Hand-over after the visit to the farm-equipment maker.

They want a battery-powered six-rotor crop-spraying drone to sell through dealers to spraying contractors and larger farms. The price is to sit in the middle of the market, so cost matters, but not ahead of work done per day. They expect to build 300 a year.

What the contractors need:
- 30 litres of liquid per flight, sprayed at 4 L/min or more, with one battery lasting the whole tankful.
- Filling from either side.
- Take-off mass with a full tank no more than 75 kg.
- Short pull-ups at twice its weight, for 3 seconds, over hedges and banks.
- Take-off from a farm track 3.2 m wide. It must stand safely, full, on a 15° slope.
- One person packs it down without tools, to fit a pickup bed space 1.0 m wide, 1.5 m long and 0.85 m high.
- It follows the ground, senses obstacles and gives the pilot a forward view, also at dusk.
- It is hosed down every evening, and lives with fertiliser, dust and sun.

What it must fit:
- The contractors' own battery packs: 51.8 V, 28 Ah, 9.5 kg, body 180 x 150 mm and 285 mm high, handle on top. Each has guide grooves in its sides and a ledge at the back for a latch. Swapping must need no tools.
- The bayonet flat-fan tips that they already stock, size 015, run at 3 bar.

The maker is a metalworking and plastics shop. They saw, cut, machine and mould, but they can't make carbon-fibre parts and don't want to start. Assembly is a small crew with hand tools, so nothing should need skilled fitting or soldering inside the frame.

The designer's answer:

**What the brief fixes**

I budget 37 kg with battery, so 67 kg full. Metal arms may push that to about 71 kg, and I size the drives for 71 kg: 697 N, or 116 N per rotor in hover. A pull-up at twice the weight needs 232 N per rotor. Coordinates below run from the centre of the rotors, with y towards the tail and z up from the ground.

**Rotors that clear each other and still fold**

1. *914 mm propellers on a 1,950 mm circle.* Neighbouring shafts are 975 mm apart, so the tips clear by 61 mm. The span is 1,950 + 914 = 2,864 mm. The track would allow 1,026 mm propellers, but they need arms 112 mm longer, and the nose arm could then no longer hang down when folded.

2. *Direct-drive outrunners.* Each motor gives 274 N at 3,973 rpm and 11.3 N m. Hover takes 11.3 × 116/274 = 4.8 N m, against 5.5 N m rated. A gearbox would add wear and sealing for torque that I don't lack. Two sealed 6001 bearings carry the shaft, and the lower one takes the thrust.

3. *Folding blades on ground shoulder bolts.* A 75.5 g blade centred about 0.2 m out pulls with 0.0755 × 0.2 × 416² = 2.6 kN. Yoke and strap therefore hold each 8 mm bolt on both sides of the blade.

**Six arms into a pickup bed**

4. *Side arms fold flat, one pair outside the other.* Front arms are 498 mm from joint to rotor and rear arms 630 mm. Front and rear hinges are 772 mm apart, so on one line the folded arms would need 1,128 mm and collide. Longer stubs put the front hinges 131 mm further out. The arms sweep only 7°, so a 97° fold lays them along the aircraft. Folding them down fails: 630 mm is more than the 555 mm arm height.

5. *Nose and tail arms fold down.* Sideways they would reach about 550 mm from the centreline, outside the 500 mm half-width.

6. *One hinge for all six.* A fork 48 mm high and a 10 mm hardened stainless pivot carry a side arm's lift without help from the latch: 274 N × 0.63 m = 173 N m, or about 160 N m after the arm's own weight. I estimate 380 MPa in the pivot, to be tested. At nose and tail the hinge is rolled a quarter turn, so lift presses the joint shut.

7. *A sprung cam lever locks it.* A screwed collar would depend on the user's grip and on clean threads. The cam pulls an M5 link through disc springs with 0.9 kN, 70 mm from the pivot: 63 N m, against 11.3 N m of motor reaction. It stops 10° past centre, under a sprung catch.

8. *Arm tubes 40 x 1.5 mm in 6061-T6.* Where the rear tube leaves its socket, 274 N × 558 mm / 1,683 mm³ = 91 MPa. At its two screw holes, 9 mm inside the socket, it is at most 274 × 567/1,455 = 107 MPa, before the holes' notch effect, still to be worked out for fatigue. The loom runs inside, through the hinge's open bore, and a coil in the tube pays out what folding takes.

**Thirty litres between the beams**

9. *The tank drops into a ladder frame.* Two 30 x 50 x 2 mm box beams, 286 mm apart inside, carry its shoulders on rubber pads, and a 266 mm wide sump hangs between them. Slung wholly below the beams, 30 L on the sump's 266 x 270 mm plan would be 418 mm deep and leave 112 mm to the ground. This sump ends at 243 mm. Two fillers on the sloped top serve both sides.

10. *The pack stands behind the tank.* With the rest centred, the balance lies (30 × 100 − 9.5 × 160)/67 = 22 mm forward when full and 9.5 × 160/37 = 41 mm aft when empty. Two acetal rails guide the pack in, and a turn button holds it.

11. *Front and rear bays close with 2.5 mm decks.* They clamp the arm stubs and house a power board each. Keyed plugs end the main leads, so nothing is soldered in the frame. Canopies cover both bays.

**Spray under the side rotors**

12. *Eight nozzles on four bars.* Each bar hangs from a side motor's clamp and folds with its arm; a boom across the frame would need joints of its own. Eight tips give 4.7 L/min at 3 bar. Two 5 L/min pumps each feed one side. The tips stay 203 mm above the ground.

13. *Splayed legs.* The skids are 600 mm apart. With the weight about 500 mm up, it tips sideways at atan(300/500) = 31°. It stands on rubber caps at the skids' ends. With a 3.5 mm wall they would end 0.35 mm above the ground and leave the weight on the nylon fittings; their 8 mm tread lifts the fittings 4 mm clear. On a 15° slope a lower cap carries up to 0.26 kN. I estimate that the skid then bends by 1.1 mm and the rubber gives 1.2 mm, together 2.3 mm.

**Making 300 a year**

- Beams, stubs, arm tubes and legs: sawn aluminium tube, drilled in jigs.
- Decks and tray: laser-cut 5052 sheet. Brackets, cradle and the lower decks' ears are also bent.
- Hinge halves: sawn from their own profiles, then turned and milled; 1,800 of each a year carry the dies. One extruded section gives both halves of the motor clamp.
- Pivots, pins and shafts: turned stainless steel.
- Tank: rotomoulded HDPE, which suits a large hollow body at this volume. Its brackets have slots and wide holes for the moulding's scatter.
- Canopies, spray bars, leg fittings, clips and caps: injection moulded, with draft.
- Bought: stators and magnet rings, drivers, blades, pumps, nozzles, radars, camera, electronics, connectors and road straps.

**Assembly and service**

1. Fit boards and pumps to the lower decks. Add beams, stubs and hinge roots, close with the upper decks, then pin and bolt.
2. Add cradle, arm rests and camera, then the landing gear with its radars and road straps.
3. Build each motor and arm on the bench. Hang the arms, and screw each link in until the shut lever presses its springs by 1 mm.
4. Fit the electronics tray, test the motor order without blades, and close the canopies.
5. Lower the tank in, slide its brackets up to it and bolt them.
6. Fit spray bars, hoses, propellers and battery.

For service, a power board is slid 3 mm outboard and lifts out through a 180 x 92 mm opening in its upper deck, once the canopy and, in front, the tray are off.

**Check against the brief**

- 30 L: to be tested by filling. I estimate 30.6 L to the fillers' lip, a thin margin, which the model's inner volume must confirm before the mould is made.
- 4 L/min: met, 4.7.
- One pack per tankful: met by calculation. Spraying takes 30/4.7 = 6.4 min; full-weight hover at 165 A could last 28/165 h = 10.2 min.
- 75 kg: not shown, 67 kg on budget and about 71 kg by my estimate in aluminium. The pieces' masses must be added up. To be weighed. Liquids above (75 − 41)/30 = 1.13 kg/L would break it; the buyer must name the heaviest.
- Twice its weight: the rotors can for 3 s, 6 × 274/697 = 2.4. Whether the pack can give the 460 A isn't known; ask the buyer for its peak current and voltage drop.
- 3.2 m track: met, 2.86 m.
- 15° slope: met against tipping, about 31° sideways and 30° forwards. Holding takes a friction of tan 15° = 0.27, which wet nylon may not give, so the rubber skid caps carry the weight. Their grip on hard, wet ground is to be tested.
- Folded size: met, 905 x 1,350 x 738 mm in 1,000 x 1,500 x 850 mm.
- One person, no tools: met in layout; lever effort to be tested.
- Filling from either side: met, two fillers.
- Packs and tips: the 180 mm body fits between rails 181 mm apart, but grooves, ledge, plug and bayonet are assumed and must be measured on the contractors' own.
- Ground, obstacle and forward view: two radars and a camera with lamps are fitted; to be tested.
- Hosing, chemicals, dust and sun: to be tested.
- No carbon fibre, no soldering in the frame: met. Setting the links without skill needs a gauge, still to be designed.
- Price: not costed; it must be before release.

Trade-offs and weak spots:
- The nose and tail lamps pass only about 5 mm above the ground while folding, as skids and caps give about 1 mm under the empty aircraft, so it must be done on a flat place with the tank empty. Farm tracks are rougher: the legs must be lengthened, and the bed's height leaves 112 mm.
- By estimate, the front, nose and tail arms' first bending modes (33 to 44 Hz) overlap the rotors' hover speeds (31 to 42 Hz). Blades must be balanced in pairs. Wear upsets that balance, so a tethered run across the hover speeds must find how much blade wear the tubes bear without fatigue, and blades must be changed before that. The tubes' diameter or wall must also change, to move the modes out of that range.
- 0.15 mm of latch wear costs 15% of the pull, so links need resetting.
- Only hinge friction holds folded arms, which isn't enough on the road. Four hook-and-loop straps, 25 mm wide and 1 m long, tie them down by hand: one from each rear leg round a side pair, one from the right front leg round the nose arm and one from the left rear leg round the tail arm. For flight they are wound up tight on their legs. A loose one could reach a rotor, so the pilot must check them before take-off, and each needs a keeper, not yet drawn.
- Rotor branches have no fuses of their own. Behind them is only the pack's 400 A fuse, which is too large to protect their 12 AWG leads. Each branch must get its own fuse, with a rating to be worked out that carries a 3 s pull-up and still saves the lead.

**To do next**

All three points, and those left open above, hold up the release, and the model below doesn't have the branch fuses, retuned tubes, longer legs or strap keepers yet.

1. Choose the branch fuses and find room for them.
2. Retune the tubes, measure the arms' vibration and set the blades' wear limit.
3. Try the skid caps on a wet slope.

design.py (build123d, millimetres) builds the pieces and their assembly, and ends with product, the parts list, where each made piece names the folder of its shop programs. Its other words: bodies: what moves as one, the first standing still; joins: how the copies of a body hold; joints: a tree, each at 0 in the pose drawn; stops: copies that meet at the end of a range; followers: pushed along until they touch; springs: their two ends; cables: drawn only; order: each copy with the way it comes from, and how far; show: about six seconds of the product at work; limbs: a latch, tab or flap that bends as part of its piece; carries: the load of its use; yearly: how many are made in a year; spec: the ratings, loads, sizes and flows of such a product; drives: what moves each axis; tools: tool points with their payload; balances: it walks, flies, swims or balances. Part 1 of 4:

FILE: design.py
"""JT-30L-606 agricultural spraying hexacopter. The nose points to -y; the skids stand on z = 0."""

import functools
import math

from build123d import *


# ---- Layout
WHEELBASE, ARM_Z = 1950, 555
SWEEP = 7  # the side arms lean this far fore and aft
NOSE_REACH, FRONT_REACH, REAR_REACH = 441, 498, 630  # from a hinge's joint face to its rotor
FOLD = 97
BLADE_ANGLES = (90, 127, 123, 30, -18, 0)  # each propeller against its arm
CLEAR = {3: 3.4, 4: 4.5, 5: 5.5, 6: 6.6}  # clearance holes

# ---- Frame
BEAM_W, BEAM_H, BOX_WALL, BOX_R = 30, 50, 2, 3
FRAME_LOW, FRAME_TOP = ARM_Z - BEAM_H / 2, ARM_Z + BEAM_H / 2
BEAM_X, BEAM_END, CROSS_Y = 158, 368, 255
BEAM_IN, BEAM_OUT = BEAM_X - BEAM_W / 2, BEAM_X + BEAM_W / 2
DECK_T, SHEET_T = 2.5, 2
DECK_LOW, DECK_TOP = FRAME_LOW - DECK_T, FRAME_TOP + DECK_T
BEAM_BOLTS, CROSS_BOLT_X = (262, 350), 70
SLEEVES, SLEEVE_L = {5: (6, 8), 6: (7, 10)}, BEAM_H - BOX_WALL  # bore and outside of the sleeves that keep bolts from crushing a box tube
HARNESS_D, HARNESS_Y, SOCKET_X, SOCKET_PITCH, SOCKET_FLANGE = 24, 306, 119, 38, 3  # cable ways in the beams
DECK_WINDOW = (180, 92, 336)  # width, length and place of the hatch through which the power board lifts out; it ends inside the canopy's back wall
CLINCH_D, CLINCH_WAY = 5.4, 9  # seat of an M4 clinch nut, and room for its body
GROMMET_D, GROMMET_AT = 16, (100, 285)
TAB_W, TAB_H, TAB_AT, TAB_SCREW_Z = 24, 24, 32, 543  # the lower deck's ears for the canopy screws
TIE_POST_X, TIE_POST = -160, (8, 45.8)  # across a long stub, from the joint face; the loom is tied to it
REST_Y, REST_W, REST_T, REST_SLOPE, REST_RAMP, REST_TIP, REST_PITCH = 57, 36, 4, 32, 128, 18, 16

# ---- Arm hinge: X runs outboard from the joint face, the pivot lies on +Y, the latch on -Y
STUB, SHORT_STUB = 50, 70
LONG_STUB = SHORT_STUB + REAR_REACH - FRONT_REACH
ROOT_HEAD, ROOT_SPIGOT, ROOT_R, ROOT_NECK_R, ROOT_CONE = 58, 56, 26.5, 26, 40
SPIGOT_D, ROOT_WAY, ROOT_BORE, ROOT_BORE_DEPTH = 45.7, 30, 37, 54
ROOT_SCREWS, ROOT_PINS, ROOT_PIN_D, ROOT_PIN_L = (-69, -95), (-82, -107), 6, 10  # the screws clamp, the spring pins locate and take the shear
WAY_CHAMFER, LOOM_D = 1.5, 11  # the bores' edges at the joint face, and the braided loom that passes them
PIVOT_Y, LUG_R, PIVOT_D, PIVOT_HEAD_D, PIN_PLAY = 33, 10, 10, 13, 0.04  # H7 reamed holes; pivot and fork bear a side arm's lift, 160 N m, without the latch
FORK_GAP, FORK_PLAY, FORK_H, FORK_DEPTH, FORK_R = 32, 0.2, 48, 16, 4.5
FORK_FLOOR = PIVOT_Y - LUG_R * (math.sin(math.radians(FOLD)) - math.cos(math.radians(FOLD)))  # the tongue's heel meets it when folded
THRUST_WASHER, PIVOT_SPRING, WIDE_WASHER = (10.2, 18, 1.5), (10.2, 20, 2.3), (6.4, 18, 1.6)  # the spring is 2.65 high when free: 3 kN, and about 7 N m of friction
TONGUE_H = FORK_GAP - 2 * THRUST_WASHER[2]
KNUCKLE_R, KNUCKLE_WAY, KNUCKLE_L, SOCKET_R, SOCKET_FLOOR, TUBE_BOLT_AT, TUBE_BOLT_HOLE = 25, 34, 72, 23, 16, 63, 4.1
LATCH_Y, LATCH_H, LATCH_SLOT, ROOT_LUG, KNUCKLE_LUG = -37, 25, 6, -46, -44
ROOT_SLOT, ROOT_SLOT_FLOOR = 13, -27  # room for the link's head and springs
LINK_D, LINK_L, LINK_WAY, LINK_PIN_X, LINK_PIN_D, LINK_PIN_FLAT, CAM_PIN_D = 5, 60, 5.2, -12, 12, 4.5, 10  # M5 link
LATCH_SPRING, SPRING_TRAVEL, SPRING_RESERVE = (5.2, 12, 5.2), 1, 0.4  # shut, the stack is pressed in by its travel and pulls with 0.9 kN
LINK_HEAD_X = LINK_PIN_X - LINK_PIN_FLAT - LATCH_SPRING[2]
SEAT_X, SADDLE_FLOOR, SEAT_DEPTH, SADDLE_HALF, PEG_D, PEG_L, PEG_Z = 20, 2.5, 0.8, 7, 4, 6, 7.5  # the hollow is deeper than the springs' reserve, so a shut cam can't climb out
CAM_R, CAM_THROW, CAM_PAST = 9.5, 2, 10  # shut, the cam stands this many degrees past its high point
CAM_AT = (-CAM_THROW * math.cos(math.radians(CAM_PAST)), -CAM_THROW * math.sin(math.radians(CAM_PAST)))
CAM_PIN_X = SEAT_X + SADDLE_FLOOR + CAM_R - CAM_AT[0]
LEVER_L, LEVER_W, LEVER_BACK, LEVER_SLOT_END, LEVER_OPEN, LINK_OPEN = 95, 20, 3.5, 6, 117.4, 23.6
CATCH_W, CATCH_T, CATCH_WRAP, CATCH_HOOK, CATCH_PLAY, CATCH_TAB, CATCH_OPEN = 12, 1.5, 110, 1.5, 0.3, 12, 8  # a sprung hook over the shut lever
TUBE_D, TUBE_WALL, TUBE_END, GLUE_GAP = 40, 1.5, 4, 0.2

# ---- Motor pod: Z is the rotor's axis, the tube's axis lies at Z = 0, X points outboard
CLAMP_FROM, CLAMP_TO, CLAMP_SPLIT, CLAMP_EAR, CLAMP_EAR_Y, PAD_Z, PAD_Y = -92, 48, 0.5, 7, 31, 25, 17
CLAMP_SCREWS = [(x, y) for x in (-78, -8) for y in (-26.5, 26.5)]
CUP_SCREWS = [(x, y) for x in (-38, 37) for y in (-13, 13)]
BASE_SCREWS = [(x, y) for x in (-18, 18) for y in (-40, 40)]
BAR_SCREW_YS = (-13, 13)
BAR_SCREWS = [(x, y) for x in (-28, 28) for y in BAR_SCREW_YS]
LEAD_X, LEAD_D, PHASE_AT, PHASE_D = 22, 20, (0, 35), 14  # cable ways
BANK_LEAD_YS, BANK_LEAD_Z, BANK_LEAD_D, PHASE_PLUG_YS = (-5, 5), 33, 7, (-16, -22, -28)
POD_PIN_X, SMALL_PIN_D, POD_PIN_L = -50, 4, 6  # a spring pin through the cap sets the rotor's axis upright on the tube
MOTOR_D, CUP_TOP, CUP_FLOOR, CUP_WALL = 104, 44, 3.5, 2.5
BASE_T, BASE_PILOT, TOWER_D, TOWER_TOP, TOWER_BORE = 4, 2, 36, 78, 25
STATOR_D, STATOR_Z, STATOR_H, SLOTS, POLES, AIR_GAP = 96, 56, 20, 36, 40, 0.4
BEARING_BORE, BEARING_D, BEARING_W = 12, 28, 8  # 6001
JOURNAL_D, LOW_SEAT_D, TOP_SEAT_D = BEARING_BORE + 0.01, BEARING_D - 0.02, BEARING_D + 0.01  # m5, N7 and H7: the upper bearing floats
BEARING_SPRING = (23, 27.6, 1.5)  # 3 high when free: it lifts the upper bearing with 100 N
RING_Z, RING_WALL, BELL_LOW, BELL_RIM, BELL_TOP, BELL_FLAT = 49, 1.5, 80, 84, 88, 60
HUB_D, HUB_TOP, HUB_SEAT_D, PRESS = 24, 94, 13, 0.03  # the bell's hub
SHAFT_HEAD_D, SHAFT_HEAD_H, SHAFT_SHORT, SHAFT_TAP, SHAFT_WASHER = 20, 3, 0.5, 15, (6.4, 17, 3)  # an M6 screw clamps bell, spacers and inner rings against the head
LOW_BEARING_Z, TOP_BEARING_Z = CUP_TOP - BASE_PILOT, TOWER_TOP - BEARING_W
VENT_D, VENT_R, VENT_COUNT = 10, 39, 8  # cooling air for the windings
HOOD_X, HOOD_L, HOOD_H, HOOD_WALL = -72.5, 39, 25.5, 2
LENS_D, LENS_FLANGE_R, LENS_SPIGOT, LENS_L, LENS_BORE, LAMP_BOARD_D, BOARD_T = 44, 25, 8, 26, 36.4, 39, 1.6
PROP_D, BLADE_X, BLADE_ROOT_R, BLADE_ROOT_T, BLADE_SHANK, BLADE_SWING = 914, 34, 14, 9, 13, 103
YOKE_HUB, YOKE_T, YOKE_DISC, BLOCK_L, BLOCK_W, BLOCK_R, STRAP_T, STRAP_W = 9, 7, 46, 38, 18, 2, 4, 22
YOKE_TOP = YOKE_HUB + YOKE_T
BLADE_BOLT_D, BLADE_BOLT_SHANK, BLADE_BOLT_L, BLADE_WASHER = 8, 20, 31, (8.4, 16, 1.6)  # ISO 7379; the shank fits H7 reamed holes in strap and yoke
YOKE_SCREWS = [(x, y) for x in (-9, 9) for y in (-15, 15)]
BLOCK_H = BLADE_ROOT_T + 2 * BLADE_WASHER[2]
BLADE_Z = BELL_TOP + YOKE_TOP + BLOCK_H / 2
BLADE_ROWS = [(22, 26, 7.5, 0), (45, 36, 6.5, 14), (75, 56, 5.5, 25), (110, 68, 4.8, 27), (170, 67, 4, 21), (240, 58, 3.2, 16), (310, 48, 2.5, 13), (375, 37, 2, 11), (PROP_D / 2 - BLADE_X, 24, 1.5, 10)]  # from the pivot, chord, thickness, pitch

# ---- Spray bar, in the pod's coordinates
BAR_FLANGE, BAR_HEAD_R, BAR_HEAD_Z, STEM_R, FORK_Z, BRANCH_R, BAR_WALL = (72, 36, 4), 17, -68, 11, -215, 9, 2.7
NOZZLE_XS, ELBOW_Z, DROP_R, DROP_TOP, DROP_LOW, NOZZLE_STEM_D = (84, -200), -246, 10, -232, -270, 14
BAR_JOINS, BAR_SPOT = ((0, -110, 9), (0.8, 0, 6.5), (0.915, 1, 6.5)), 8.5
NOZZLE_CAP_Z, NOZZLE_KEY, SPLITTER_AT = -322, (3, 6), (-20, 0, -84)
HOSE_D, SUCTION_D, HOSE_Z, CLIP_W, CLIP_WALL = 8, 12, -36, 8, 1.6  # 8 and 12 push-fit tube
COLLET_NIP = 0.08  # a push-fit port is this much under its tube
FRONT_CLIPS, REAR_CLIPS = (108, 400), (115, 480)  # from the rotor
HOSE_ASIDE = 18  # a front arm's hose passes this far behind its whip antenna

# ---- Canopy, as it lies at the front
CANOPY_WALL, CANOPY_R, DRAFT = 2.5, 6, 1.5
CANOPY_BACK, CANOPY_NOSE, CANOPY_LOW, WING_LOW = -285, -488, 532, 587
CANOPY_PLAN = [(82, CANOPY_NOSE), (170, -448), (231, -388), (229, -370), (182, -318), (182, CANOPY_BACK)]
CROWN_BACK, CROWN_FRONT, BROW, BROW_CORNER, WING_TIP = (100, CANOPY_BACK, 654), (92, -385, 644), (74, CANOPY_NOSE, 611), (160, -452, 598), (231, -380, 594)
PANEL_W, PANEL_TOP, PANEL_DEPTH, PANEL_PAD, PANEL_NOTCH, ARCH_R = 140, 598, 1.5, 1, 5, 28
TROUGH_HALF, TROUGH_DEPTH, TROUGH_FALL, TROUGH_FLANK = 66, 5, 4, 15  # the crown is sunk between two ridges: half its floor and its depth at the back, the slopes of floor and flanks
EAR_W, EAR_SCREW = 14, (164, -278)  # beside the tank's corners

# ---- Tank
TANK_WALL, TANK_R, TANK_DRAFT = 3.5, 14, 1.5
TANK_FRONT, TANK_BACK, TANK_HALF, TANK_CORNER, SHOULDER_Z, TANK_TOP = -280, 66, 181, 36, 592, 725
SLOPE_LOW, SLOPE_X, TANK_BROW_Z, TANK_BROW_RUN = 660, 91, 664, 55
SUMP_FRONT, SUMP_BACK, SUMP_HALF, SUMP_Z, SUMP_BEVEL = -224, 46, 133, 243, 30
CHANNEL_W, CHANNEL_DEPTH, CHANNEL_TOP = 90, 16, 520
GROOVE_YS, GROOVE_L, GROOVE_W, GROOVE_DEPTH = (-188, -112, -36), 150, 42, 7
FILLER_Y, FILLER_D, FILLER_RIBS, DRAIN_Y, DRAIN_D, DRAIN_RIBS, CAP_PITCH = -112, 90, 18, -130, 45, 12, 3  # M90 x 3 and M45 x 3
NECK_WALL, NECK_H, NECK_FLANGE, NECK_PILOT, GASKET_T, CAP_WALL, CAP_SKIRT = 4, 17, 3, 4, 4, 2.5, 15
NECK_LIP, GASKET_SEAT, THREAD_DEPTH, RELIEF_DEPTH, RELIEF_W = 1, 2.5, 0.54 * CAP_PITCH, 1.9, 1.5 * CAP_PITCH
LEDGE_Z, LEDGE_W, BREATHER_D = NECK_H - 5, 1.4, 8
OUTLET_X, OUTLET_Z, OUTLET_D, OUTLET_LIP, LEVEL_AT = 22, 280, 20, 2, (40, -16)
PICKUP_D, PICKUP_FROM, PICKUP_KNEE, PICKUP_RUN, PICKUP_DROP, PICKUP_END = 10, 3, 20, 74, 27, 112  # from an outlet's face, into the tank and down to its floor
FILTER_D, FILTER_L, FILTER_SEAT = 14, 60, 10  # it passes the outlet's bush
TANK_BOLT_YS, TANK_BOLT_Z, TANK_INSERT_D, INSERT_STAND, INSERT_DEPTH = (-120, -20), 504, 16, 5, 9  # each boss lies wholly on the flat of the side wall
BRACKET_SCREW_YS, BRACKET_L, BRACKET_DROP, BRACKET_HOLE, BRACKET_FLOAT, TANK_WASHER = (-110, -30), 168, 40, 11, 3, (6.6, 22, 2)  # wide holes and slots take up the moulding's scatter
RIVET_NUT = (5, 7, 11)  # M5, in the beams' lower walls
TANK_PAD, TANK_PAD_Y = (BEAM_W - 2 * BOX_R, 176, SHOULDER_Z - FRAME_TOP), -72

# ---- Landing gear
LEG_D, SKID_D, BAR_D, GEAR_WALL, FITTING_WALL, FITTING_PLAY = 30, 25, 16, 1.5, 3.5, 0.15
LEG_X, LEG_Y, SPLAY, SKID_L = 154, 200, 16, 636
SKID_CAP_L, SKID_CAP_WALL, SKID_CAP_BORE, SKID_CAP_TREAD = 40, 3, 24.3, 8  # the rubber tread carries the weight and keeps the nylon tees 4 off the ground
SKID_Z = SKID_CAP_BORE / 2 + SKID_CAP_TREAD
LEG_RUN = (FRAME_LOW - SKID_Z) / math.cos(math.radians(SPLAY))
LEG_TOP, LEG_SOCKET_L, LEG_BOLT_AT, LEG_BOLT_Y, LEG_FLANGE = 14, 62, 46, 30, (44, 78, 4.5)
TEE_HALF, TEE_SEAT, TEE_DEPTH, TEE_SCREW_X = 22, 3.5, 28, 14
CROSSBAR_AT, CROSSBAR_KNEE, CROSSBAR_R = 330, 56, 48
CROSSBAR_Z = FRAME_LOW - CROSSBAR_AT * math.cos(math.radians(SPLAY)) - CROSSBAR_KNEE * math.sin(math.radians(SPLAY))
CROSSBAR_HALF = LEG_X + CROSSBAR_AT * math.sin(math.radians(SPLAY)) - CROSSBAR_KNEE * math.cos(math.radians(SPLAY))
ROAD_STRAP, SIDE_STRAP_AT, END_STRAP_AT = (25, 2, 1000), 150, 250  # width, thickness and length; places down a leg, for the side arms and for nose and tail

# ---- Equipment
BATTERY, BATTERY_Y, BATTERY_Z, BATTERY_STEP, LEDGE_PLAY = (180, 150, 285), 160, 379, 22, 1
RAIL_W, RAIL_T, RAIL_KEY, RAIL_L = 40, 10, (16, 3), 200
RAIL_BEVEL, RAIL_LAND, RIB_TIP, RIB_TAPER, RIB_LEAD = 60, 1.5, 16, 24, 5  # the top leads a pack in from 5 off, either way
RAIL_SCREWS = [(y, z) for y in (-14, 14) for z in (30, 130)]
CRADLE_T, CRADLE_W, CRADLE_EAR, CRADLE_BOLT_YS, CUSHION, CUSHION_AT = 3, 140, 74, (95, 150), (20, 3), (77, 52)
BUTTON_L, BUTTON_W, BUTTON_T, BUTTON_TAIL, BUTTON_TAB, BUTTON_HOLE = 27, 16, 4, 18, 20, 8.3
BUTTON_SLEEVE, BUTTON_WASHER, WAVE_WASHER = (5.3, 8, BUTTON_T + 0.7), (5.3, 15, 1.2), (8.4, 16, 0.5)  # the bolt is tight on the sleeve, and the wave washer brakes the button
BUTTON_STOP, BUTTON_STOP_L = (BUTTON_W + SMALL_PIN_D) / 2, 8  # a pin beside the bolt ends the quarter turn both ways
PUMP_AT, PUMP_PITCH, PUMP_H, PUMP_PORT_Z, PUMP_FOOT = (100, -335), 52, 130, -34, 4
RISER_FROM, RISER_KNEE, RISER_R, RISER_LEAN, METER_AT, METER_SEAT, ELBOW_STAND = 8, 25, 60, 30, 52, 14, 15
CAMERA_AT, CAMERA_W, CAMERA_SCREW = (0, -408, 478), 60, (16, -392)
RADAR_X, RADAR, RADAR_SCREW, RADAR_BOLT_X, RADAR_Z, TERRAIN_Y = -120, (64, 70, 22), (20, 20), 30, 203, -150
WHIP_X, WHIP_THREAD = -118, (8, 0.75)  # from the joint face; M8 x 0.75 bulkhead
POWER_BOARD, POWER_BOARD_Y, POWER_BOARD_SCREW, STANDOFF_D = (128, 70), -322, (58, 29), 4.2
TRAY, TRAY_Y, TRAY_SCREW, TRAY_HOLE = (224, 120), -358, (103, 48), (36, 30, -20)
LOW_STANDOFF, TRAY_STANDOFF = 8, 10
MAIN_SOCKET_AT, MAIN_SOCKET, MAIN_POLES, MAIN_HOLE, MAIN_PLUG_TOP = (32, 16), (38, 18, 9), 20, 5.6, 29  # on each side of a power board
CONTROLLER_BOX, POWER_MODULE_BOX, RECEIVER_BOX, CAN_HUB_BOX = (72, 46, 19, 8, 2), (54, 40, 14, 5, 1), (52, 42, 14, 5, 1), (60, 34, 13, 4, 1)  # size, and columns and rows of sockets
PORT_DEPTH, PORT_ROWS, MAST_H = 4, 8, 26

BASE = (Align.CENTER, Align.CENTER, Align.MIN)
HANG = (Align.CENTER, Align.CENTER, Align.MAX)
MINUS = Mode.SUBTRACT


def sin(degrees):
    return math.sin(math.radians(degrees))


def cos(degrees):
    return math.cos(math.radians(degrees))


def tan(degrees):
    return math.tan(math.radians(degrees))


def both(half):
    """An outline from its +x half."""
    return [*half, *[(-p[0], *p[1:]) for p in reversed(half)]]


def left_to_right(half):
    """An open line from its +x half."""
    return [*both(half)[len(half):], *half]


def corners(x, y, at=(0, 0)):
    return [(at[0] + i * x, at[1] + j * y) for i in (-1, 1) for j in (-1, 1)]


def shape(points, plane=Plane.XY):
    """A flat face through points (u, v) or (u, v, corner radius)."""
    area = sum(a[0] * b[1] - b[0] * a[1] for a, b in zip(points, [*points[1:], points[0]]))
    with BuildSketch(plane) as sketch:
        Polygon(*[p[:2] for p in (points if area > 0 else points[::-1])], align=None)
        for u, v, r in (p for p in points if len(p) > 2):
            fillet(sketch.vertices().sort_by_distance((u, v, 0))[0], r)
    return sketch.sketch


def turn(points, mode=Mode.ADD):
    """Revolves an outline of (radius, z) about Z."""
    revolve(shape(points, Plane.XZ), Axis.Z, mode=mode)


def rod(start, end, d, mode=Mode.ADD):
    """A cylinder from one point to another."""
    way = Vector(end) - Vector(start)
    with Locations(Plane(start, z_dir=way)):
        Cylinder(d / 2, way.length, align=BASE, mode=mode)


def bores(places, d, low=-200, high=200):
    """Holes along Z."""
    for x, y in places:
        rod((x, y, low), (x, y, high), d, MINUS)


def slab(x, y, z, mode=Mode.ADD):
    """A block between pairs of coordinates."""
    with Locations((sum(x) / 2, sum(y) / 2, sum(z) / 2)):
        Box(abs(x[1] - x[0]), abs(y[1] - y[0]), abs(z[1] - z[0]), mode=mode)


def strip(points, thickness, plane):
    """The edge view of bent sheet: points follow its middle, the inner bend radius is one thickness."""
    with BuildSketch(plane) as sketch:
        with BuildLine():
            FilletPolyline(*points, radius=1.5 * thickness)
        trace(line_width=thickness)
    return sketch.sketch


def case(length, width, height, r, edge=1.5):
    """A rounded housing that stands on z = 0."""
    with BuildPart() as part:
        extrude(shape([(x, y, r) for x, y in both([(length / 2, -width / 2), (length / 2, width / 2)])]), height)
        chamfer(part.edges().group_by(Axis.Z)[-1], edge)
    return part.part


# ---- Places of the six arms: nose, front right, rear right, tail, rear left, front left
ARMS = ("nose", "front right", "rear right", "tail", "rear left", "front left")
HEADINGS = (-90, -SWEEP, SWEEP, 90, 180 - SWEEP, 180 + SWEEP)
REACHES = (NOSE_REACH, FRONT_REACH, REAR_REACH, NOSE_REACH, REAR_REACH, FRONT_REACH)
ROLLS = (-90, 0, 180, -90, 0, 180)  # turns each hinge toward the way that its arm folds
PODS = [Location((WHEELBASE / 2 * cos(60 * k - 90), WHEELBASE / 2 * sin(60 * k - 90), ARM_Z), (0, 0, h)) for k, h in enumerate(HEADINGS)]
STUBS = [pod * Pos(-reach, 0, 0) for pod, reach in zip(PODS, REACHES)]
HINGES = [stub * Rot(roll, 0, 0) for stub, roll in zip(STUBS, ROLLS)]
ENDS = [Rot(0, 0, 0), Rot(0, 0, 180)]


def spot(place, *point):
    """Where a point of a placed piece lies."""
    return tuple((place * Pos(*point)).position)


def aim(place, *way):
    return tuple(Vector(spot(place, *way)) - place.position)


SIDE_SEAT = PODS[1] * Pos(-REAR_REACH, 0, 0)  # the decks hold long and short stubs by the same holes
STUB_HOLES, STUB_PINS = ([spot(STUBS[0], x, 0, 0)[:2] for x in row] + both([spot(SIDE_SEAT, x, 0, 0)[:2] for x in row]) for row in (ROOT_SCREWS, ROOT_PINS))
FRAME_HOLES = both([*[(BEAM_X, -y) for y in BEAM_BOLTS], (CROSS_BOLT_X, -CROSS_Y)])
PUMP_HOLES = both(corners(PUMP_PITCH / 2, PUMP_PITCH / 2, PUMP_AT))
POWER_BOARD_HOLES = corners(*POWER_BOARD_SCREW, (0, POWER_BOARD_Y))
TRAY_HOLES = corners(*TRAY_SCREW, (0, TRAY_Y))


def cheek(side):
    """The canopy's skirt at one of its screws: Z points out of the skirt, Y up."""
    a, b = (Vector(side * x, y, CANOPY_LOW) for x, y in CANOPY_PLAN[:2])
    along = (b - a).normalized()
    skirt = Plane(a + along * TAB_AT, x_dir=along * side, z_dir=(along.Y * side, -along.X * side, 0))
    return Location(skirt) * Rot(-DRAFT, 0, 0) * Pos(0, TAB_SCREW_Z - CANOPY_LOW, 0)


# ---- Canopy
def cut_facet(a, b, c, inset, way=1):
    """Takes off what lies above the plane through three points (below it, if way is -1)."""
    normal = (Vector(b) - Vector(a)).cross(Vector(c) - Vector(a))
    split(bisect_by=Plane(a, z_dir=normal * math.copysign(1, normal.Z) * way).offset(-inset), keep=Keep.BOTTOM)


def drafted(points, z, height, inset, taper, mode=Mode.ADD):
    """A tapered block over an outline that is first moved in by the inset."""
    with BuildPart(mode=Mode.PRIVATE) as block:
        with BuildSketch(Plane.XY.offset(z)):
            add(shape(points))
            if inset:
                offset(amount=-inset, kind=Kind.INTERSECTION)
        extrude(amount=height)
        draft([f for f in block.faces() if abs(f.normal_at().Z) < 0.01], Plane.XY.offset(z), taper)
    add(block.part, mode=mode)


def canopy_trough(inset):
    """The sunk middle of the crown; it widens forward and runs out at the brow."""
    floor = Location((0, CANOPY_BACK, CROWN_BACK[2] - TROUGH_DEPTH), (TROUGH_FALL, 0, 0)) * Pos(0, 0, -inset)
    with BuildPart() as part:
        drafted(both([(TROUGH_HALF + 12, -130), (TROUGH_HALF, 10)]), 0, 12, 0, TROUGH_FLANK - 90)
    return floor * part.part


@functools.cache
def canopy_body(inset=0, low=CANOPY_LOW):
    """The faceted hood with rounded creases; with an inset, the room inside it."""
    across = lambda p: (-p[0], *p[1:])
    trough = canopy_trough(inset)
    with BuildPart() as part:
        drafted(both(CANOPY_PLAN), CANOPY_LOW - 20, 160, CANOPY_R - 20 * tan(DRAFT), DRAFT)
        cut_facet(CROWN_BACK, across(CROWN_BACK), CROWN_FRONT, CANOPY_R)
        cut_facet(CROWN_FRONT, across(CROWN_FRONT), BROW, CANOPY_R)
        for facet in ((CROWN_BACK, CROWN_FRONT, WING_TIP), (CROWN_FRONT, BROW_CORNER, WING_TIP), (CROWN_FRONT, BROW, BROW_CORNER)):
            cut_facet(*facet, CANOPY_R)
            cut_facet(*map(across, facet), CANOPY_R)
        offset(amount=CANOPY_R - inset, kind=Kind.ARC)
        split(bisect_by=Plane.XY.offset(low))
        add(trough, mode=MINUS)
        if inset:  # the wall steps in behind the sunk panel
            extrude(shape(both([(PANEL_W / 2 + 2, -5), (PANEL_W / 2 + 4, 100)]), nose_face(inset + PANEL_PAD)), 10, dir=(0, -1, 0), mode=MINUS)
    return part.part


def nose_face(depth):
    return Plane((0, CANOPY_NOSE + depth, CANOPY_LOW), x_dir=(1, 0, 0), z_dir=(0, -cos(DRAFT), sin(DRAFT)))


def canopy_panel(depth=10):
    """The sunk panel under the brow."""
    with BuildPart() as part:
        extrude(shape(both([(PANEL_W / 2 - 6, -5), (PANEL_W / 2, PANEL_TOP - CANOPY_LOW, 4)]), nose_face(PANEL_DEPTH)), depth, dir=(0, -1, 0))
    return part.part


def canopy_openings():
    """Arch for the nose arm, notch under the panel, gap for the frame, and the wings' openings for the side arms."""
    with BuildPart() as part:
        extrude(shape(both([(ARCH_R + 2, CANOPY_LOW - 1), (ARCH_R, ARM_Z + ARCH_R + 1, ARCH_R - 8)]), Plane.XZ.offset(-CANOPY_NOSE - 12)), 20)
        extrude(shape(both([(PANEL_W / 2 - 7, CANOPY_LOW - 1), (PANEL_W / 2 - 13, CANOPY_LOW + PANEL_NOTCH)]), Plane.XZ.offset(-CANOPY_NOSE - 12)), 20)
        extrude(shape(both([(BEAM_OUT + 2, CANOPY_LOW - 1), (BEAM_OUT + 0.5, DECK_TOP)]), Plane.XZ.offset(-CANOPY_BACK - 2)), 12)
        for side in (1, -1):
            drafted([(side * x, y) for x, y in ((160, -460), (260, -460), (260, -346), (204, -346), (160, -420))], CANOPY_LOW - 1, WING_LOW - CANOPY_LOW + 1, 0, 3)
    return part.part


@functools.cache
def canopy_blank():
    with BuildPart() as part:
        add(canopy_body())
        for room in (canopy_body(CANOPY_WALL, CANOPY_LOW - 1), canopy_panel(), canopy_openings()):
            add(room, mode=MINUS)
        # Two ears that lie on the deck
        for x, y in both([EAR_SCREW]):
            ear = both([(EAR_W / 2, CANOPY_BACK - 3), (EAR_W / 2, y + EAR_W / 2 - 1, 5)])
            extrude(shape(ear, Plane((x, 0, DECK_TOP))), CANOPY_WALL)
        bores(both([EAR_SCREW]), CLEAR[4], DECK_TOP - 1, DECK_TOP + 5)
    return part.part


def make_canopy():
    with BuildPart() as part:
        add(canopy_blank())
        for side in (1, -1):
            rod(spot(cheek(side), 0, 0, 1), spot(cheek(side), 0, 0, -5), CLEAR[4], MINUS)
    return part.part


# ---- Tank
SLOPE = math.degrees(math.atan2(TANK_TOP - SLOPE_LOW, TANK_HALF - SLOPE_X))
FILLERS = [Location((side * (TANK_HALF + SLOPE_X) / 2, FILLER_Y, (TANK_TOP + SLOPE_LOW) / 2), (0, side * SLOPE, 0)) for side in (1, -1)]
DRAIN = Location((0, DRAIN_Y, SUMP_Z), (180, 0, 0))
LEVEL = Location((*LEVEL_AT, SUMP_Z), (180, 0, 0))
OUTLETS = [Location((side * OUTLET_X, SUMP_FRONT + CHANNEL_DEPTH + (SHOULDER_Z - OUTLET_Z) * tan(TANK_DRAFT), OUTLET_Z), (90 + TANK_DRAFT, 0, 0)) for side in (1, -1)]
TANK_BOSSES = [Location((side * (SUMP_HALF - (SHOULDER_Z - TANK_BOLT_Z) * tan(TANK_DRAFT)), y, TANK_BOLT_Z), (0, side * (90 + TANK_DRAFT), 0)) for side in (1, -1) for y in TANK_BOLT_YS]


@functools.cache
def tank_body(inset=0):
    """Shoulders over a narrow sump; with an inset, the room inside."""
    outside, inside = TANK_R - inset, 6 + inset  # radii of outer and inner corners
    shoulders = both([(TANK_HALF - TANK_CORNER, TANK_FRONT), (TANK_HALF, TANK_FRONT + TANK_CORNER), (TANK_HALF, TANK_BACK - TANK_CORNER), (TANK_HALF - TANK_CORNER, TANK_BACK)])
    sump = both([(SUMP_HALF - TANK_CORNER, SUMP_FRONT), (SUMP_HALF, SUMP_FRONT + TANK_CORNER), (SUMP_HALF, SUMP_BACK - TANK_CORNER), (SUMP_HALF - TANK_CORNER, SUMP_BACK)])
    with BuildPart() as top:
        drafted(shoulders, SHOULDER_Z + TANK_R, TANK_TOP - SHOULDER_Z - 2 * TANK_R, TANK_R, TANK_DRAFT)
        for side in (1, -1):
            cut_facet((side * TANK_HALF, 0, SLOPE_LOW), (side * TANK_HALF, 1, SLOPE_LOW), (side * SLOPE_X, 0, TANK_TOP), TANK_R)
        cut_facet((0, TANK_FRONT, TANK_BROW_Z), (1, TANK_FRONT, TANK_BROW_Z), (0, TANK_FRONT + TANK_BROW_RUN, TANK_TOP), TANK_R)
        cut_facet((0, TANK_BACK, TANK_BROW_Z), (1, TANK_BACK, TANK_BROW_Z), (0, TANK_BACK - TANK_BROW_RUN, TANK_TOP), TANK_R)
        offset(amount=outside, kind=Kind.ARC)
    with BuildPart() as low:
        drafted(sump, SUMP_Z + TANK_R, SHOULDER_Z - SUMP_Z + 10, TANK_R + (SHOULDER_Z - SUMP_Z - TANK_R) * tan(TANK_DRAFT), -TANK_DRAFT)
        for side in (1, -1):
            cut_facet((side * SUMP_HALF, 0, SUMP_Z + SUMP_BEVEL), (side * SUMP_HALF, 1, SUMP_Z + SUMP_BEVEL), (side * (SUMP_HALF - 2 * SUMP_BEVEL), 0, SUMP_Z), TANK_R, -1)
        offset(amount=outside, kind=Kind.ARC)
    with BuildPart() as channel:
        floor = SUMP_FRONT + CHANNEL_DEPTH - 6
        section = shape(both([(CHANNEL_W / 2 + 24, floor - 30), (CHANNEL_W / 2 - 6, floor)]), Plane.XY.offset(SHOULDER_Z))
        extrude(section, 400, dir=(0, sin(TANK_DRAFT), -cos(TANK_DRAFT)))
        cut_facet((0, floor, CHANNEL_TOP), (1, floor, CHANNEL_TOP), (0, floor - 30, CHANNEL_TOP + 30), 0)
        offset(amount=inside, kind=Kind.ARC)
    grooves = []
    for y in GROOVE_YS:
        with BuildPart() as groove:
            drafted(both([(GROOVE_L / 2 - 12, y + 12 - GROOVE_W / 2), (GROOVE_L / 2 - 12, y + GROOVE_W / 2 - 12)]), TANK_TOP - GROOVE_DEPTH + 6, 8, 0, -45)
            offset(amount=inside, kind=Kind.ARC)
        grooves.append(groove.part)
    with BuildPart() as part:
        add(top.part)
        add(low.part)
        fillet(part.edges(Select.NEW), inside)
        add(channel.part, mode=MINUS)
        fillet(part.edges(Select.NEW), 9 - inset)
        add(grooves, mode=MINUS)
        fillet(part.edges(Select.NEW), 9 - inset)
    return part.part


def neck_hole(thread):
    return thread - 2 * NECK_WALL + 4


TANK_PORTS = [(f, neck_hole(FILLER_D)) for f in FILLERS] + [(f, neck_hole(DRAIN_D)) for f in (DRAIN, LEVEL)] + [(o, OUTLET_D) for o in OUTLETS] + [(b, TANK_INSERT_D) for b in TANK_BOSSES]


def make_tank():
    with BuildPart() as part:
        add(tank_body())
        add(tank_body(TANK_WALL), mode=MINUS)
        for place, d in TANK_PORTS:
            rod(spot(place, 0, 0, 2), spot(place, 0, 0, -TANK_WALL - 2), d, MINUS)
    return part.part


def neck(thread, stock=0):
    """A threaded mouth with a ledge for a strainer, spin-welded into the tank; its flange lies on z = 0. With stock, it is the plain moulding."""
    r, bore, pilot = thread / 2, thread / 2 - NECK_WALL, neck_hole(thread) / 2 - 0.05
    relief = [(r + 2 * stock, NECK_FLANGE)] if stock else [(r, NECK_FLANGE + RELIEF_W), (r - RELIEF_DEPTH, NECK_FLANGE + RELIEF_W), (r - RELIEF_DEPTH, NECK_FLANGE)]
    lip = [(r + stock, NECK_H)] if stock else [(r - RELIEF_DEPTH, NECK_H), (r - RELIEF_DEPTH, NECK_H - NECK_LIP), (r, NECK_H - NECK_LIP)]  # below the thread's root: it leads the cap on and seals
    with BuildPart() as part:
        turn([(bore + 0.1, NECK_H), *lip, *relief, (r + 4, NECK_FLANGE), (r + 4, 0), (pilot, 0),
              (pilot, 1 - NECK_PILOT), (pilot - 0.6, -NECK_PILOT), (bore - LEDGE_W - 0.2, -NECK_PILOT), (bore - LEDGE_W, LEDGE_Z), (bore, LEDGE_Z)])
    return part.part


def cap(thread, ribs, stock=0):
    """A ribbed screw cap; z = 0 is the face that presses its gasket. With stock, it is the plain moulding."""
    r, root = thread / 2, thread / 2 - THREAD_DEPTH
    bore = [(root - 2 * stock, 0), (root - stock, -CAP_SKIRT)] if stock else [(root, 0), (root, -GASKET_SEAT), (r, -GASKET_SEAT), (r, -CAP_SKIRT)]
    with BuildPart() as part:
        turn([(0, 0), *bore, (r + CAP_WALL + 0.3, -CAP_SKIRT), (r + CAP_WALL, CAP_WALL, 2), (0, CAP_WALL)])
        with BuildSketch(Plane.XY.offset(-CAP_SKIRT)):
            with PolarLocations(r + CAP_WALL + 0.6, ribs):
                Rectangle(3.6, 2.6)
        extrude(amount=CAP_SKIRT, taper=1.5)
    return part.part


def gasket_sizes(thread):
    """Bore and outside; it sticks in its cap."""
    return thread - 2 * NECK_WALL - 4, thread - 2 * THREAD_DEPTH + 0.8


def gasket(thread):
    return washer(*gasket_sizes(thread), GASKET_T)


def make_filler_neck():
    return neck(FILLER_D)


def make_drain_neck():
    return neck(DRAIN_D)


def make_filler_cap():
    with BuildPart() as part:
        add(cap(FILLER_D, FILLER_RIBS))
        bores([(0, 0)], BREATHER_D)
    return part.part


def make_breather_valve():
    """A rubber duckbill that lets air in as the pumps draw, and no liquid out"""
    r = BREATHER_D / 2 + 0.3
    with BuildPart() as part:
        turn([(2, CAP_WALL + 1.5), (r + 2.5, CAP_WALL + 1.5), (r + 2.5, CAP_WALL), (r, CAP_WALL), (r, 0), (r + 1, 0), (r - 0.5, -2), (1.5, -10), (0.5, -10), (2, -2)])
    return part.part


def make_drain_cap():
    return cap(DRAIN_D, DRAIN_RIBS)


def make_filler_gasket():
    return gasket(FILLER_D)


def make_drain_gasket():
    return gasket(DRAIN_D)


def make_filler_screen():
    rim, top, depth, taper = FILLER_D / 2 - NECK_WALL - 0.2, NECK_H - 1, 40, 4
    r = rim - LEDGE_W - 0.2
    with BuildPart() as part:
        turn([(rim, top), (rim, LEDGE_Z), (r, LEDGE_Z), (r - taper, -depth), (0, -depth), (0, 1 - depth), (r - taper - 1, 1 - depth), (r - 1, LEDGE_Z), (r - 1, top)])
        with Locations((0, 0, -20)):
            with PolarLocations(FILLER_D / 2 - 8, 8):
                Box(12, 10, 28, mode=MINUS)
    return part.part


def make_outlet_filter():
    r, seat = FILTER_D / 2, (PICKUP_D - COLLET_NIP) / 2
    with BuildPart() as part:
        turn([(seat, 0), (r - 1, 0), (r, -1), (r, -FILTER_L, 3), (0, -FILTER_L), (0, 2 - FILTER_L), (r - 1, 2 - FILTER_L, 1.5), (r - 1, -FILTER_SEAT - 1), (4, -FILTER_SEAT - 1), (4, -FILTER_SEAT), (seat, -FILTER_SEAT)])
        with Locations((0, 0, -FILTER_SEAT - 3)):
            with PolarLocations(r - 1, 4):
                Box(5, 8, FILTER_L - FILTER_SEAT - 7, align=HANG, mode=MINUS)
    return part.part


def make_pickup_tube():
    """Stiff 10 x 8 tube from an outlet to the tank's floor, in the outlet's coordinates"""
    with BuildPart() as part:
        with BuildLine() as path:
            FilletPolyline((0, 0, -PICKUP_FROM), (0, 0, -PICKUP_KNEE), (0, -PICKUP_DROP, -PICKUP_KNEE - PICKUP_RUN), (0, -PICKUP_DROP, -PICKUP_END), radius=3 * PICKUP_D)
        with BuildSketch(Plane.XY.offset(-PICKUP_FROM)):
            Circle(PICKUP_D / 2)
            Circle(PICKUP_D / 2 - 1, mode=MINUS)
        sweep(path=path.wire())
    return part.part


def make_tank_boss():
    """A blind spin-weld boss with a brass M6 thread; shank and flange melt into the wall all round"""
    r, end = TANK_INSERT_D / 2 + 0.02, -INSERT_DEPTH - 2.5
    with BuildPart() as part:
        turn([(0, end), (r - 1, end), (r, end + 1), (r, 0), (12, 0), (12, INSERT_STAND), (3, INSERT_STAND), (3, -INSERT_DEPTH), (0, -INSERT_DEPTH)])
    return part.part


def make_outlet_bush():
    """A top-hat grommet with a bead behind the tank's wall"""
    r, bore = OUTLET_D / 2, OUTLET_D / 2 - OUTLET_LIP
    with BuildPart() as part:
        turn([(bore, OUTLET_LIP), (r + OUTLET_LIP, OUTLET_LIP), (r + OUTLET_LIP, 0), (r, 0), (r, -TANK_WALL), (r + 0.6, -TANK_WALL - 0.2), (r - 0.5, -TANK_WALL - OUTLET_LIP), (bore, -TANK_WALL - OUTLET_LIP)])
    return part.part


def make_tank_outlet():
    """A push-fit elbow whose barbed shank sits in a rubber bush: it pulls out with its pick-up and filter. Its hose leaves along +Y."""
    r, barb, end = OUTLET_D / 2 - OUTLET_LIP + 0.4, -TANK_WALL - OUTLET_LIP, -14
    with BuildPart() as part:
        turn([(0, end), (r - 1.5, end), (r + 0.4, barb - 0.5), (r, barb), (r, OUTLET_LIP), (11, OUTLET_LIP), (11, 4), (9, 4), (9, 26, 2), (0, 26)])
        rod((0, 0, end), (0, 0, -PICKUP_FROM), PICKUP_D - COLLET_NIP, MINUS)
        rod((0, 0, end), (0, 0, 21), 9, MINUS)
        for start, end, d, mode in ((4, 20, 16, Mode.ADD), (20, 23, 19, Mode.ADD), (0, RISER_FROM, 9, MINUS), (RISER_FROM, 23, SUCTION_D - COLLET_NIP, MINUS)):
            rod((0, start, ELBOW_STAND), (0, end, ELBOW_STAND), d, mode)
    return part.part


BRACKET_Y = sum(TANK_BOLT_YS) / 2
BRACKET_FACE = spot(TANK_BOSSES[0], 0, 0, INSERT_STAND + SHEET_T / 2)
BRACKET_LINE = [(BEAM_OUT - 2, FRAME_LOW - SHEET_T / 2)] + [(BRACKET_FACE[0] + (z - BRACKET_FACE[2]) * tan(TANK_DRAFT), z) for z in (FRAME_LOW - SHEET_T / 2, FRAME_LOW - BRACKET_DROP)]
BRACKET_HOLES = [Pos(0, -BRACKET_Y, 0) * boss * Pos(0, 0, INSERT_STAND) for boss in TANK_BOSSES[:2]]
BRACKET_SLOTS = [(BEAM_X, y - BRACKET_Y) for y in BRACKET_SCREW_YS]


def make_tank_bracket():
    """An angle under a beam, which is slid up to the tank's bosses"""
    with BuildPart() as part:
        extrude(strip(BRACKET_LINE, SHEET_T, Plane.XZ), BRACKET_L / 2, both=True)
        with BuildSketch(Plane.XY.offset(FRAME_LOW)):
            with Locations(BRACKET_SLOTS):
                SlotCenterToCenter(2 * BRACKET_FLOAT, CLEAR[5])
        extrude(amount=-SHEET_T, mode=MINUS)
        for place in BRACKET_HOLES:
            rod(spot(place, 0, 0, -1), spot(place, 0, 0, SHEET_T + 1), BRACKET_HOLE, MINUS)
    return part.part


def make_level_sensor():
    """A float on a stem in a screw cap; z = 0 is the face that presses its gasket"""
    r, root = DRAIN_D / 2, DRAIN_D / 2 - THREAD_DEPTH
    with BuildPart() as part:
        turn([(0, 8), (9, 8), (9, 3), (r + 4, 3), (r + 4, -CAP_SKIRT), (r, -CAP_SKIRT), (r, -GASKET_SEAT), (root, -GASKET_SEAT), (root, 0),
              (4, 0), (4, -340), (13, -340, 3), (13, -368, 3), (4, -368), (4, -420), (0, -420)])
    return part.part


def make_tank_pad():
    with BuildPart() as part:
        Box(*TANK_PAD, align=BASE)
    return part.part


# ---- Frame
def box_tube(width, height, start, end, plane):
    """Rectangular tube along the plane's normal."""
    with BuildSketch(plane.offset(start)) as sketch:
        RectangleRounded(width, height, BOX_R)
        RectangleRounded(width - 2 * BOX_WALL, height - 2 * BOX_WALL, BOX_R - BOX_WALL, mode=MINUS)
    extrude(sketch.sketch, end - start)


def sleeve_hole(d):
    return SLEEVES[d][1] + 0.2


def bolt_ways(places, d):
    """Upright holes in a box tube; the upper wall lets a sleeve in."""
    bores(places, CLEAR[d])
    bores(places, sleeve_hole(d), 0)


def make_frame_sleeve():
    return washer(*SLEEVES[5], SLEEVE_L)


def make_stub_sleeve():
    return washer(*SLEEVES[6], SLEEVE_L)


def beam_holes():
    """Upright holes of a side beam, by their y."""
    return sorted([*(i * y for i in (-1, 1) for y in (*BEAM_BOLTS, LEG_Y - LEG_BOLT_Y, LEG_Y + LEG_BOLT_Y)), *CRADLE_BOLT_YS, REST_Y - REST_PITCH / 2, REST_Y + REST_PITCH / 2])


def clinch_ways(side):
    return [(side * (EAR_SCREW[0] - BEAM_X), i * EAR_SCREW[1]) for i in (-1, 1)]


def side_beam(side):
    with BuildPart() as part:
        box_tube(BEAM_W, BEAM_H, -BEAM_END, BEAM_END, Plane.XZ)
        bolt_ways([(0, y) for y in beam_holes()], 5)
        bores([(0, y) for y in BRACKET_SCREW_YS], RIVET_NUT[1], high=0)
        for y in (-HARNESS_Y, HARNESS_Y):
            rod((0, y, 0), (-side * BEAM_W, y, 0), HARNESS_D, MINUS)
        bores(clinch_ways(side), CLINCH_WAY, 0)
    return part.part


def make_right_beam():
    return side_beam(1)


def make_left_beam():
    return side_beam(-1)


def make_crossbeam():
    with BuildPart() as part:
        box_tube(BEAM_W, BEAM_H, -BEAM_IN, BEAM_IN, Plane.YZ)
        bolt_ways([(x, 0) for x in (-CROSS_BOLT_X, 0, CROSS_BOLT_X)], 5)
        bores([(-BUTTON_STOP, -BUTTON_STOP)], SMALL_PIN_D, 0)
        rod((SOCKET_X, -BEAM_W, 0), (SOCKET_X, BEAM_W, 0), HARNESS_D, MINUS)
        for z in (-SOCKET_PITCH / 2, SOCKET_PITCH / 2):  # for the battery socket
            rod((SOCKET_X, -BEAM_W, z), (SOCKET_X, BEAM_W, z), CLEAR[4], MINUS)
    return part.part


def stub(length):
    with BuildPart() as part:
        box_tube(STUB, STUB, -ROOT_HEAD - length, -ROOT_HEAD, Plane.YZ)
        bores([(x, 0) for x in ROOT_SCREWS], CLEAR[6])
        bores([(x, 0) for x in ROOT_PINS], ROOT_PIN_D)
    return part.part


LONG_STUB_BOLTS, LONG_STUB_PINS = ([x - REAR_REACH + FRONT_REACH for x in row] for row in (ROOT_SCREWS, ROOT_PINS))


def make_short_stub():
    return stub(SHORT_STUB)


def make_long_stub():
    with BuildPart() as part:
        add(stub(LONG_STUB))
        bolt_ways([(x, 0) for x in LONG_STUB_BOLTS], 6)
        bores([(x, 0) for x in LONG_STUB_PINS], ROOT_PIN_D)
        across([(TIE_POST_X, 0)], CLEAR[4])
        bores([(WHIP_X, 0)], WHIP_THREAD[0], -STUB, 0)
    return part.part


def deck_outline():
    edge = [spot(SIDE_SEAT, -ROOT_HEAD - 1, y, 0)[:2] for y in (-STUB / 2 - 2, STUB / 2 + 2)]
    nose = spot(STUBS[0], -ROOT_HEAD - 1, 0, 0)[1]
    return both([(40, nose, 6), (74, nose + 10, 10), (*edge[0], 5), (*edge[1], 3), (BEAM_OUT, -BEAM_END + 6, 3), (BEAM_OUT, BEAM_W / 2 - CROSS_Y, 3)])


def deck_holes(lower):
    """Ways for bolts and cables, as (place, diameter)."""
    holes = [(p, CLEAR[5]) for p in [*FRAME_HOLES, (0, -CROSS_Y)]] + [(p, CLEAR[6]) for p in STUB_HOLES]
    return holes + [(p, GROMMET_D) for p in both([(GROMMET_AT[0], -GROMMET_AT[1])]) if lower]


def deck_seats(lower):
    """Seats of standoffs, clinch nuts and spring pins, as (place, diameter)."""
    posts, clinches = (POWER_BOARD_HOLES, PUMP_HOLES + both([CAMERA_SCREW])) if lower else (TRAY_HOLES, both([EAR_SCREW]))
    pins = [(p, ROOT_PIN_D) for p in STUB_PINS] + [((-BUTTON_STOP, -CROSS_Y - BUTTON_STOP), SMALL_PIN_D)] * (not lower)
    return [(p, STANDOFF_D) for p in posts] + [(p, CLINCH_D) for p in clinches] + pins


def deck_window():
    w, l, y = DECK_WINDOW
    return [(u, v, 12) for u, v in both([(w / 2, -y - l / 2), (w / 2, -y + l / 2)])]


def make_upper_deck():
    with BuildPart() as part:
        extrude(shape(deck_outline()), DECK_T)
        extrude(shape(deck_window()), DECK_T, mode=MINUS)
        for place, d in deck_holes(False) + deck_seats(False):
            bores([place], d)
    return part.part


def tab_frame(side):
    """On the lower deck's underside below a canopy screw, where the ear's outer face would meet it: Z up, -Y outward."""
    seat = cheek(side) * Pos(0, (DECK_LOW - TAB_SCREW_Z) / cos(DRAFT), -CANOPY_WALL)
    x, y, _ = seat.position
    return Location(Plane((x, y, 0), x_dir=aim(seat, 1, 0, 0), z_dir=(0, 0, 1)))


TAB_KNEE = DECK_T / 2 * (1 / cos(DRAFT) + tan(DRAFT))
TAB_LINE = [(28, DECK_T / 2), (TAB_KNEE, DECK_T / 2), (TAB_KNEE + (TAB_H - DECK_T / 2) * tan(DRAFT), TAB_H)]

def make_lower_deck():
    with BuildPart() as part:
        extrude(shape(deck_outline()), DECK_T)
        for side in (1, -1):
            extrude(tab_frame(side) * strip(TAB_LINE, DECK_T, Plane.YZ), TAB_W / 2, both=True)
            screw = Pos(0, 0, -DECK_LOW) * cheek(side)
            rod(spot(screw, 0, 0, 0), spot(screw, 0, 0, -8), CLINCH_D, MINUS)
        for place, d in deck_holes(True) + deck_seats(True):
            bores([place], d)
    return part.part


REST_LINE = [(BEAM_IN + 2, FRAME_TOP + REST_T / 2), (BEAM_OUT - 1.5, FRAME_TOP + REST_T / 2)]
REST_LINE.append((REST_LINE[1][0] + REST_RAMP * cos(REST_SLOPE), REST_LINE[1][1] - REST_RAMP * sin(REST_SLOPE)))
REST_LINE.append((REST_LINE[2][0], REST_LINE[2][1] - REST_TIP))


def make_arm_rest():
    """The ramp that a folded rear arm lies against."""
    with BuildPart() as part:
        extrude(strip(REST_LINE, REST_T, Plane.XZ), REST_W / 2, both=True)
        bores([(BEAM_X, y) for y in (-REST_PITCH / 2, REST_PITCH / 2)], CLEAR[5], FRAME_TOP - 1, FRAME_TOP + 5)
    return part.part


# ---- Arm hinges
def root_section():
    with BuildSketch() as sketch:
        Circle(ROOT_R)
        add(shape([(0, -FORK_H / 2), (PIVOT_Y + LUG_R, -FORK_H / 2), (PIVOT_Y + LUG_R, FORK_H / 2), (0, FORK_H / 2)]))
        add(shape(latch_lug(ROOT_LUG, ROOT_SLOT, ROOT_SLOT_FLOOR)))
        Circle(ROOT_WAY / 2, mode=MINUS)
    return sketch.sketch


def latch_lug(edge, width, floor):
    h, slot = LATCH_H / 2, width / 2
    return [(0, h), (edge, h, 1), (edge, slot, 0.5), (floor, slot), (floor, -slot), (edge, -slot, 0.5), (edge, -h, 1), (0, -h)]


def knuckle_section():
    with BuildSketch() as sketch:
        Circle(KNUCKLE_R)
        add(shape([(0, -TONGUE_H / 2), (PIVOT_Y + LUG_R, -TONGUE_H / 2), (PIVOT_Y + LUG_R, TONGUE_H / 2), (0, TONGUE_H / 2)]))
        add(shape(latch_lug(KNUCKLE_LUG, LATCH_SLOT, LATCH_Y + LINK_D / 2)))
        Circle(KNUCKLE_WAY / 2, mode=MINUS)
    return sketch.sketch


ROOT_END = -ROOT_HEAD - ROOT_SPIGOT
ROOT_TURNED = [(ROOT_END, SPIGOT_D / 2 - 1), (ROOT_END + 1, SPIGOT_D / 2), (-ROOT_HEAD, SPIGOT_D / 2), (-ROOT_HEAD, ROOT_NECK_R), (-ROOT_CONE, ROOT_NECK_R), (24 - ROOT_CONE, ROOT_NECK_R + 24)]
FORK_SIDES = (-FORK_GAP / 2 - FORK_PLAY, FORK_GAP / 2)
KNUCKLE_TURNED = [(KNUCKLE_L, SOCKET_R - 0.6), (KNUCKLE_L - 0.6, SOCKET_R), (SEAT_X, SOCKET_R), (SEAT_X, 47)]


def ease_way(d, way):
    """Chamfers the cable bore at the joint face; the bore runs that way along X."""
    revolve(shape([(0, 0), (0, d / 2 + WAY_CHAMFER), (way * WAY_CHAMFER, d / 2), (way * WAY_CHAMFER, 0)]), Axis.X, mode=MINUS)


def make_hinge_root():
    edge, (low, high) = PIVOT_Y + LUG_R, FORK_SIDES
    with BuildPart() as part:
        extrude(Plane.YZ.offset(ROOT_END) * root_section(), LUG_R - ROOT_END)
        revolve(shape([(ROOT_END, 0), *ROOT_TURNED, (LUG_R, ROOT_TURNED[-1][1]), (LUG_R, 0)]), Axis.X, mode=Mode.INTERSECT)
        rod((-ROOT_BORE_DEPTH, 0, 0), (LUG_R, 0, 0), ROOT_BORE, MINUS)
        # Joint face and the rounded fork
        with BuildSketch():
            add(shape([(0, ROOT_LUG - 1), (LUG_R, ROOT_LUG - 1), (LUG_R, edge), (0, edge)]))
            with Locations((0, PIVOT_Y)):
                Circle(LUG_R, mode=MINUS)
        extrude(amount=30, both=True, mode=MINUS)
        ease_way(ROOT_BORE, -1)
        slot = [(LUG_R, low), (LUG_R, high), (-FORK_DEPTH, high, FORK_R), (-FORK_DEPTH, low, FORK_R)]
        extrude(shape(slot, Plane.XZ.offset(-edge)), edge - FORK_FLOOR, mode=MINUS)
        bores([(0, PIVOT_Y)], PIVOT_D)
        bores([(0, PIVOT_Y)], PIVOT_HEAD_D, high=0)
        bores([(LINK_PIN_X, LATCH_Y)], LINK_PIN_D)
        for row, d in ((ROOT_SCREWS, 6), (ROOT_PINS, ROOT_PIN_D)):  # M6 and pin holes from four sides, so that the root fits either way up
            bores([(x, 0) for x in row], d)
            across([(x, 0) for x in row], d)
    return part.part


def make_hinge_knuckle():
    swing = KNUCKLE_TURNED[-1][1]
    with BuildPart() as part:
        extrude(Plane.YZ.offset(-LUG_R) * knuckle_section(), KNUCKLE_L + LUG_R)
        revolve(shape([(KNUCKLE_L, 0), *KNUCKLE_TURNED, (-LUG_R, swing), (-LUG_R, 0)]), Axis.X, mode=Mode.INTERSECT)
        bore = (TUBE_D + GLUE_GAP) / 2
        revolve(shape([(SOCKET_FLOOR, 0), (SOCKET_FLOOR, bore), (KNUCKLE_L - 0.6, bore), (KNUCKLE_L, bore + 0.6), (KNUCKLE_L, 0)]), Axis.X, mode=MINUS)
        # Joint face; the tongue is round inside and keeps a square heel outside
        with BuildSketch():
            add(shape([(0, -swing), (-LUG_R, -swing), (-LUG_R, PIVOT_Y), (0, PIVOT_Y)]))
            with Locations((0, PIVOT_Y)):
                Circle(LUG_R, mode=MINUS)
        extrude(amount=30, both=True, mode=MINUS)
        ease_way(KNUCKLE_WAY, 1)
        bores([(0, PIVOT_Y)], PIVOT_D)
        bores([(TUBE_BOLT_AT, 0)], 4)  # M4; the tips end flush in the tube's wall and leave the bore free
        for z in (-PEG_Z, PEG_Z):
            rod((0, LATCH_Y, z), (SEAT_X, LATCH_Y, z), PEG_D, MINUS)
    return part.part


PIVOT_HEAD_H, PIVOT_TAP = (FORK_H - FORK_GAP) / 2, 13
PIVOT_L = FORK_GAP + PIVOT_HEAD_H + PIVOT_SPRING[2] - 0.3


def make_hinge_pivot():
    """Its head, under z = 0, runs in one cheek; a screw and disc springs draw it against the tongue's thrust washers and the other cheek."""
    r, head, high = (PIVOT_D - PIN_PLAY) / 2, (PIVOT_HEAD_D - PIN_PLAY) / 2, PIVOT_HEAD_H
    with BuildPart() as part:
        turn([(0, -high), (head - 0.5, -high), (head, 0.5 - high), (head, 0), (r, 0), (r, PIVOT_L - 0.4), (r - 0.4, PIVOT_L), (3, PIVOT_L), (3, PIVOT_L - PIVOT_TAP), (2.5, PIVOT_L - PIVOT_TAP),
              (2.5, PIVOT_L - PIVOT_TAP - 3), (0, PIVOT_L - PIVOT_TAP - 4.5)])
    return part.part


def cross_pin(d, length, hole):
    with BuildPart() as part:
        Cylinder((d - PIN_PLAY) / 2, length)
        chamfer(part.edges().filter_by(GeomType.CIRCLE), 0.4)
        rod((-d, 0, 0), (d, 0, 0), hole, MINUS)
    return part.part


def make_latch_pin():
    """The link slides through it, and its springs bear on the flat."""
    with BuildPart() as part:
        add(cross_pin(LINK_PIN_D, LATCH_H, LINK_WAY))
        slab((-LINK_PIN_D, -LINK_PIN_FLAT), (-LINK_PIN_D, LINK_PIN_D), (-ROOT_SLOT / 2, ROOT_SLOT / 2), MINUS)
    return part.part


def make_cam_pin():
    return cross_pin(CAM_PIN_D, LEVER_W, LINK_D)  # M5


def lever_section():
    toe, back = -LATCH_Y - SOCKET_R - CATCH_T, -LEVER_BACK  # shut, the toe lies on the catch's collar
    with BuildSketch() as sketch:
        with Locations(CAM_AT):
            Circle(CAM_R)
        add(shape([(-1, -7), (18, back, 30), (72, back, 30), (LEVER_L, -7, 2), (LEVER_L, -2, 2), (72, 2, 30), (44, 4, 7), (36, toe, 2), (25, toe, 2), (18, 5, 7), (-1, 7)]))
        fillet([v for v in sketch.vertices() if 0 < v.X < 8], 7)
    return sketch.sketch


def make_latch_lever():
    with BuildPart() as part:
        extrude(lever_section(), LEVER_W / 2, both=True)
        bores([(0, 0)], CAM_PIN_D)
        slab((-20, LEVER_SLOT_END), (-20, 20), (-LATCH_SLOT / 2, LATCH_SLOT / 2), MINUS)
    return part.part
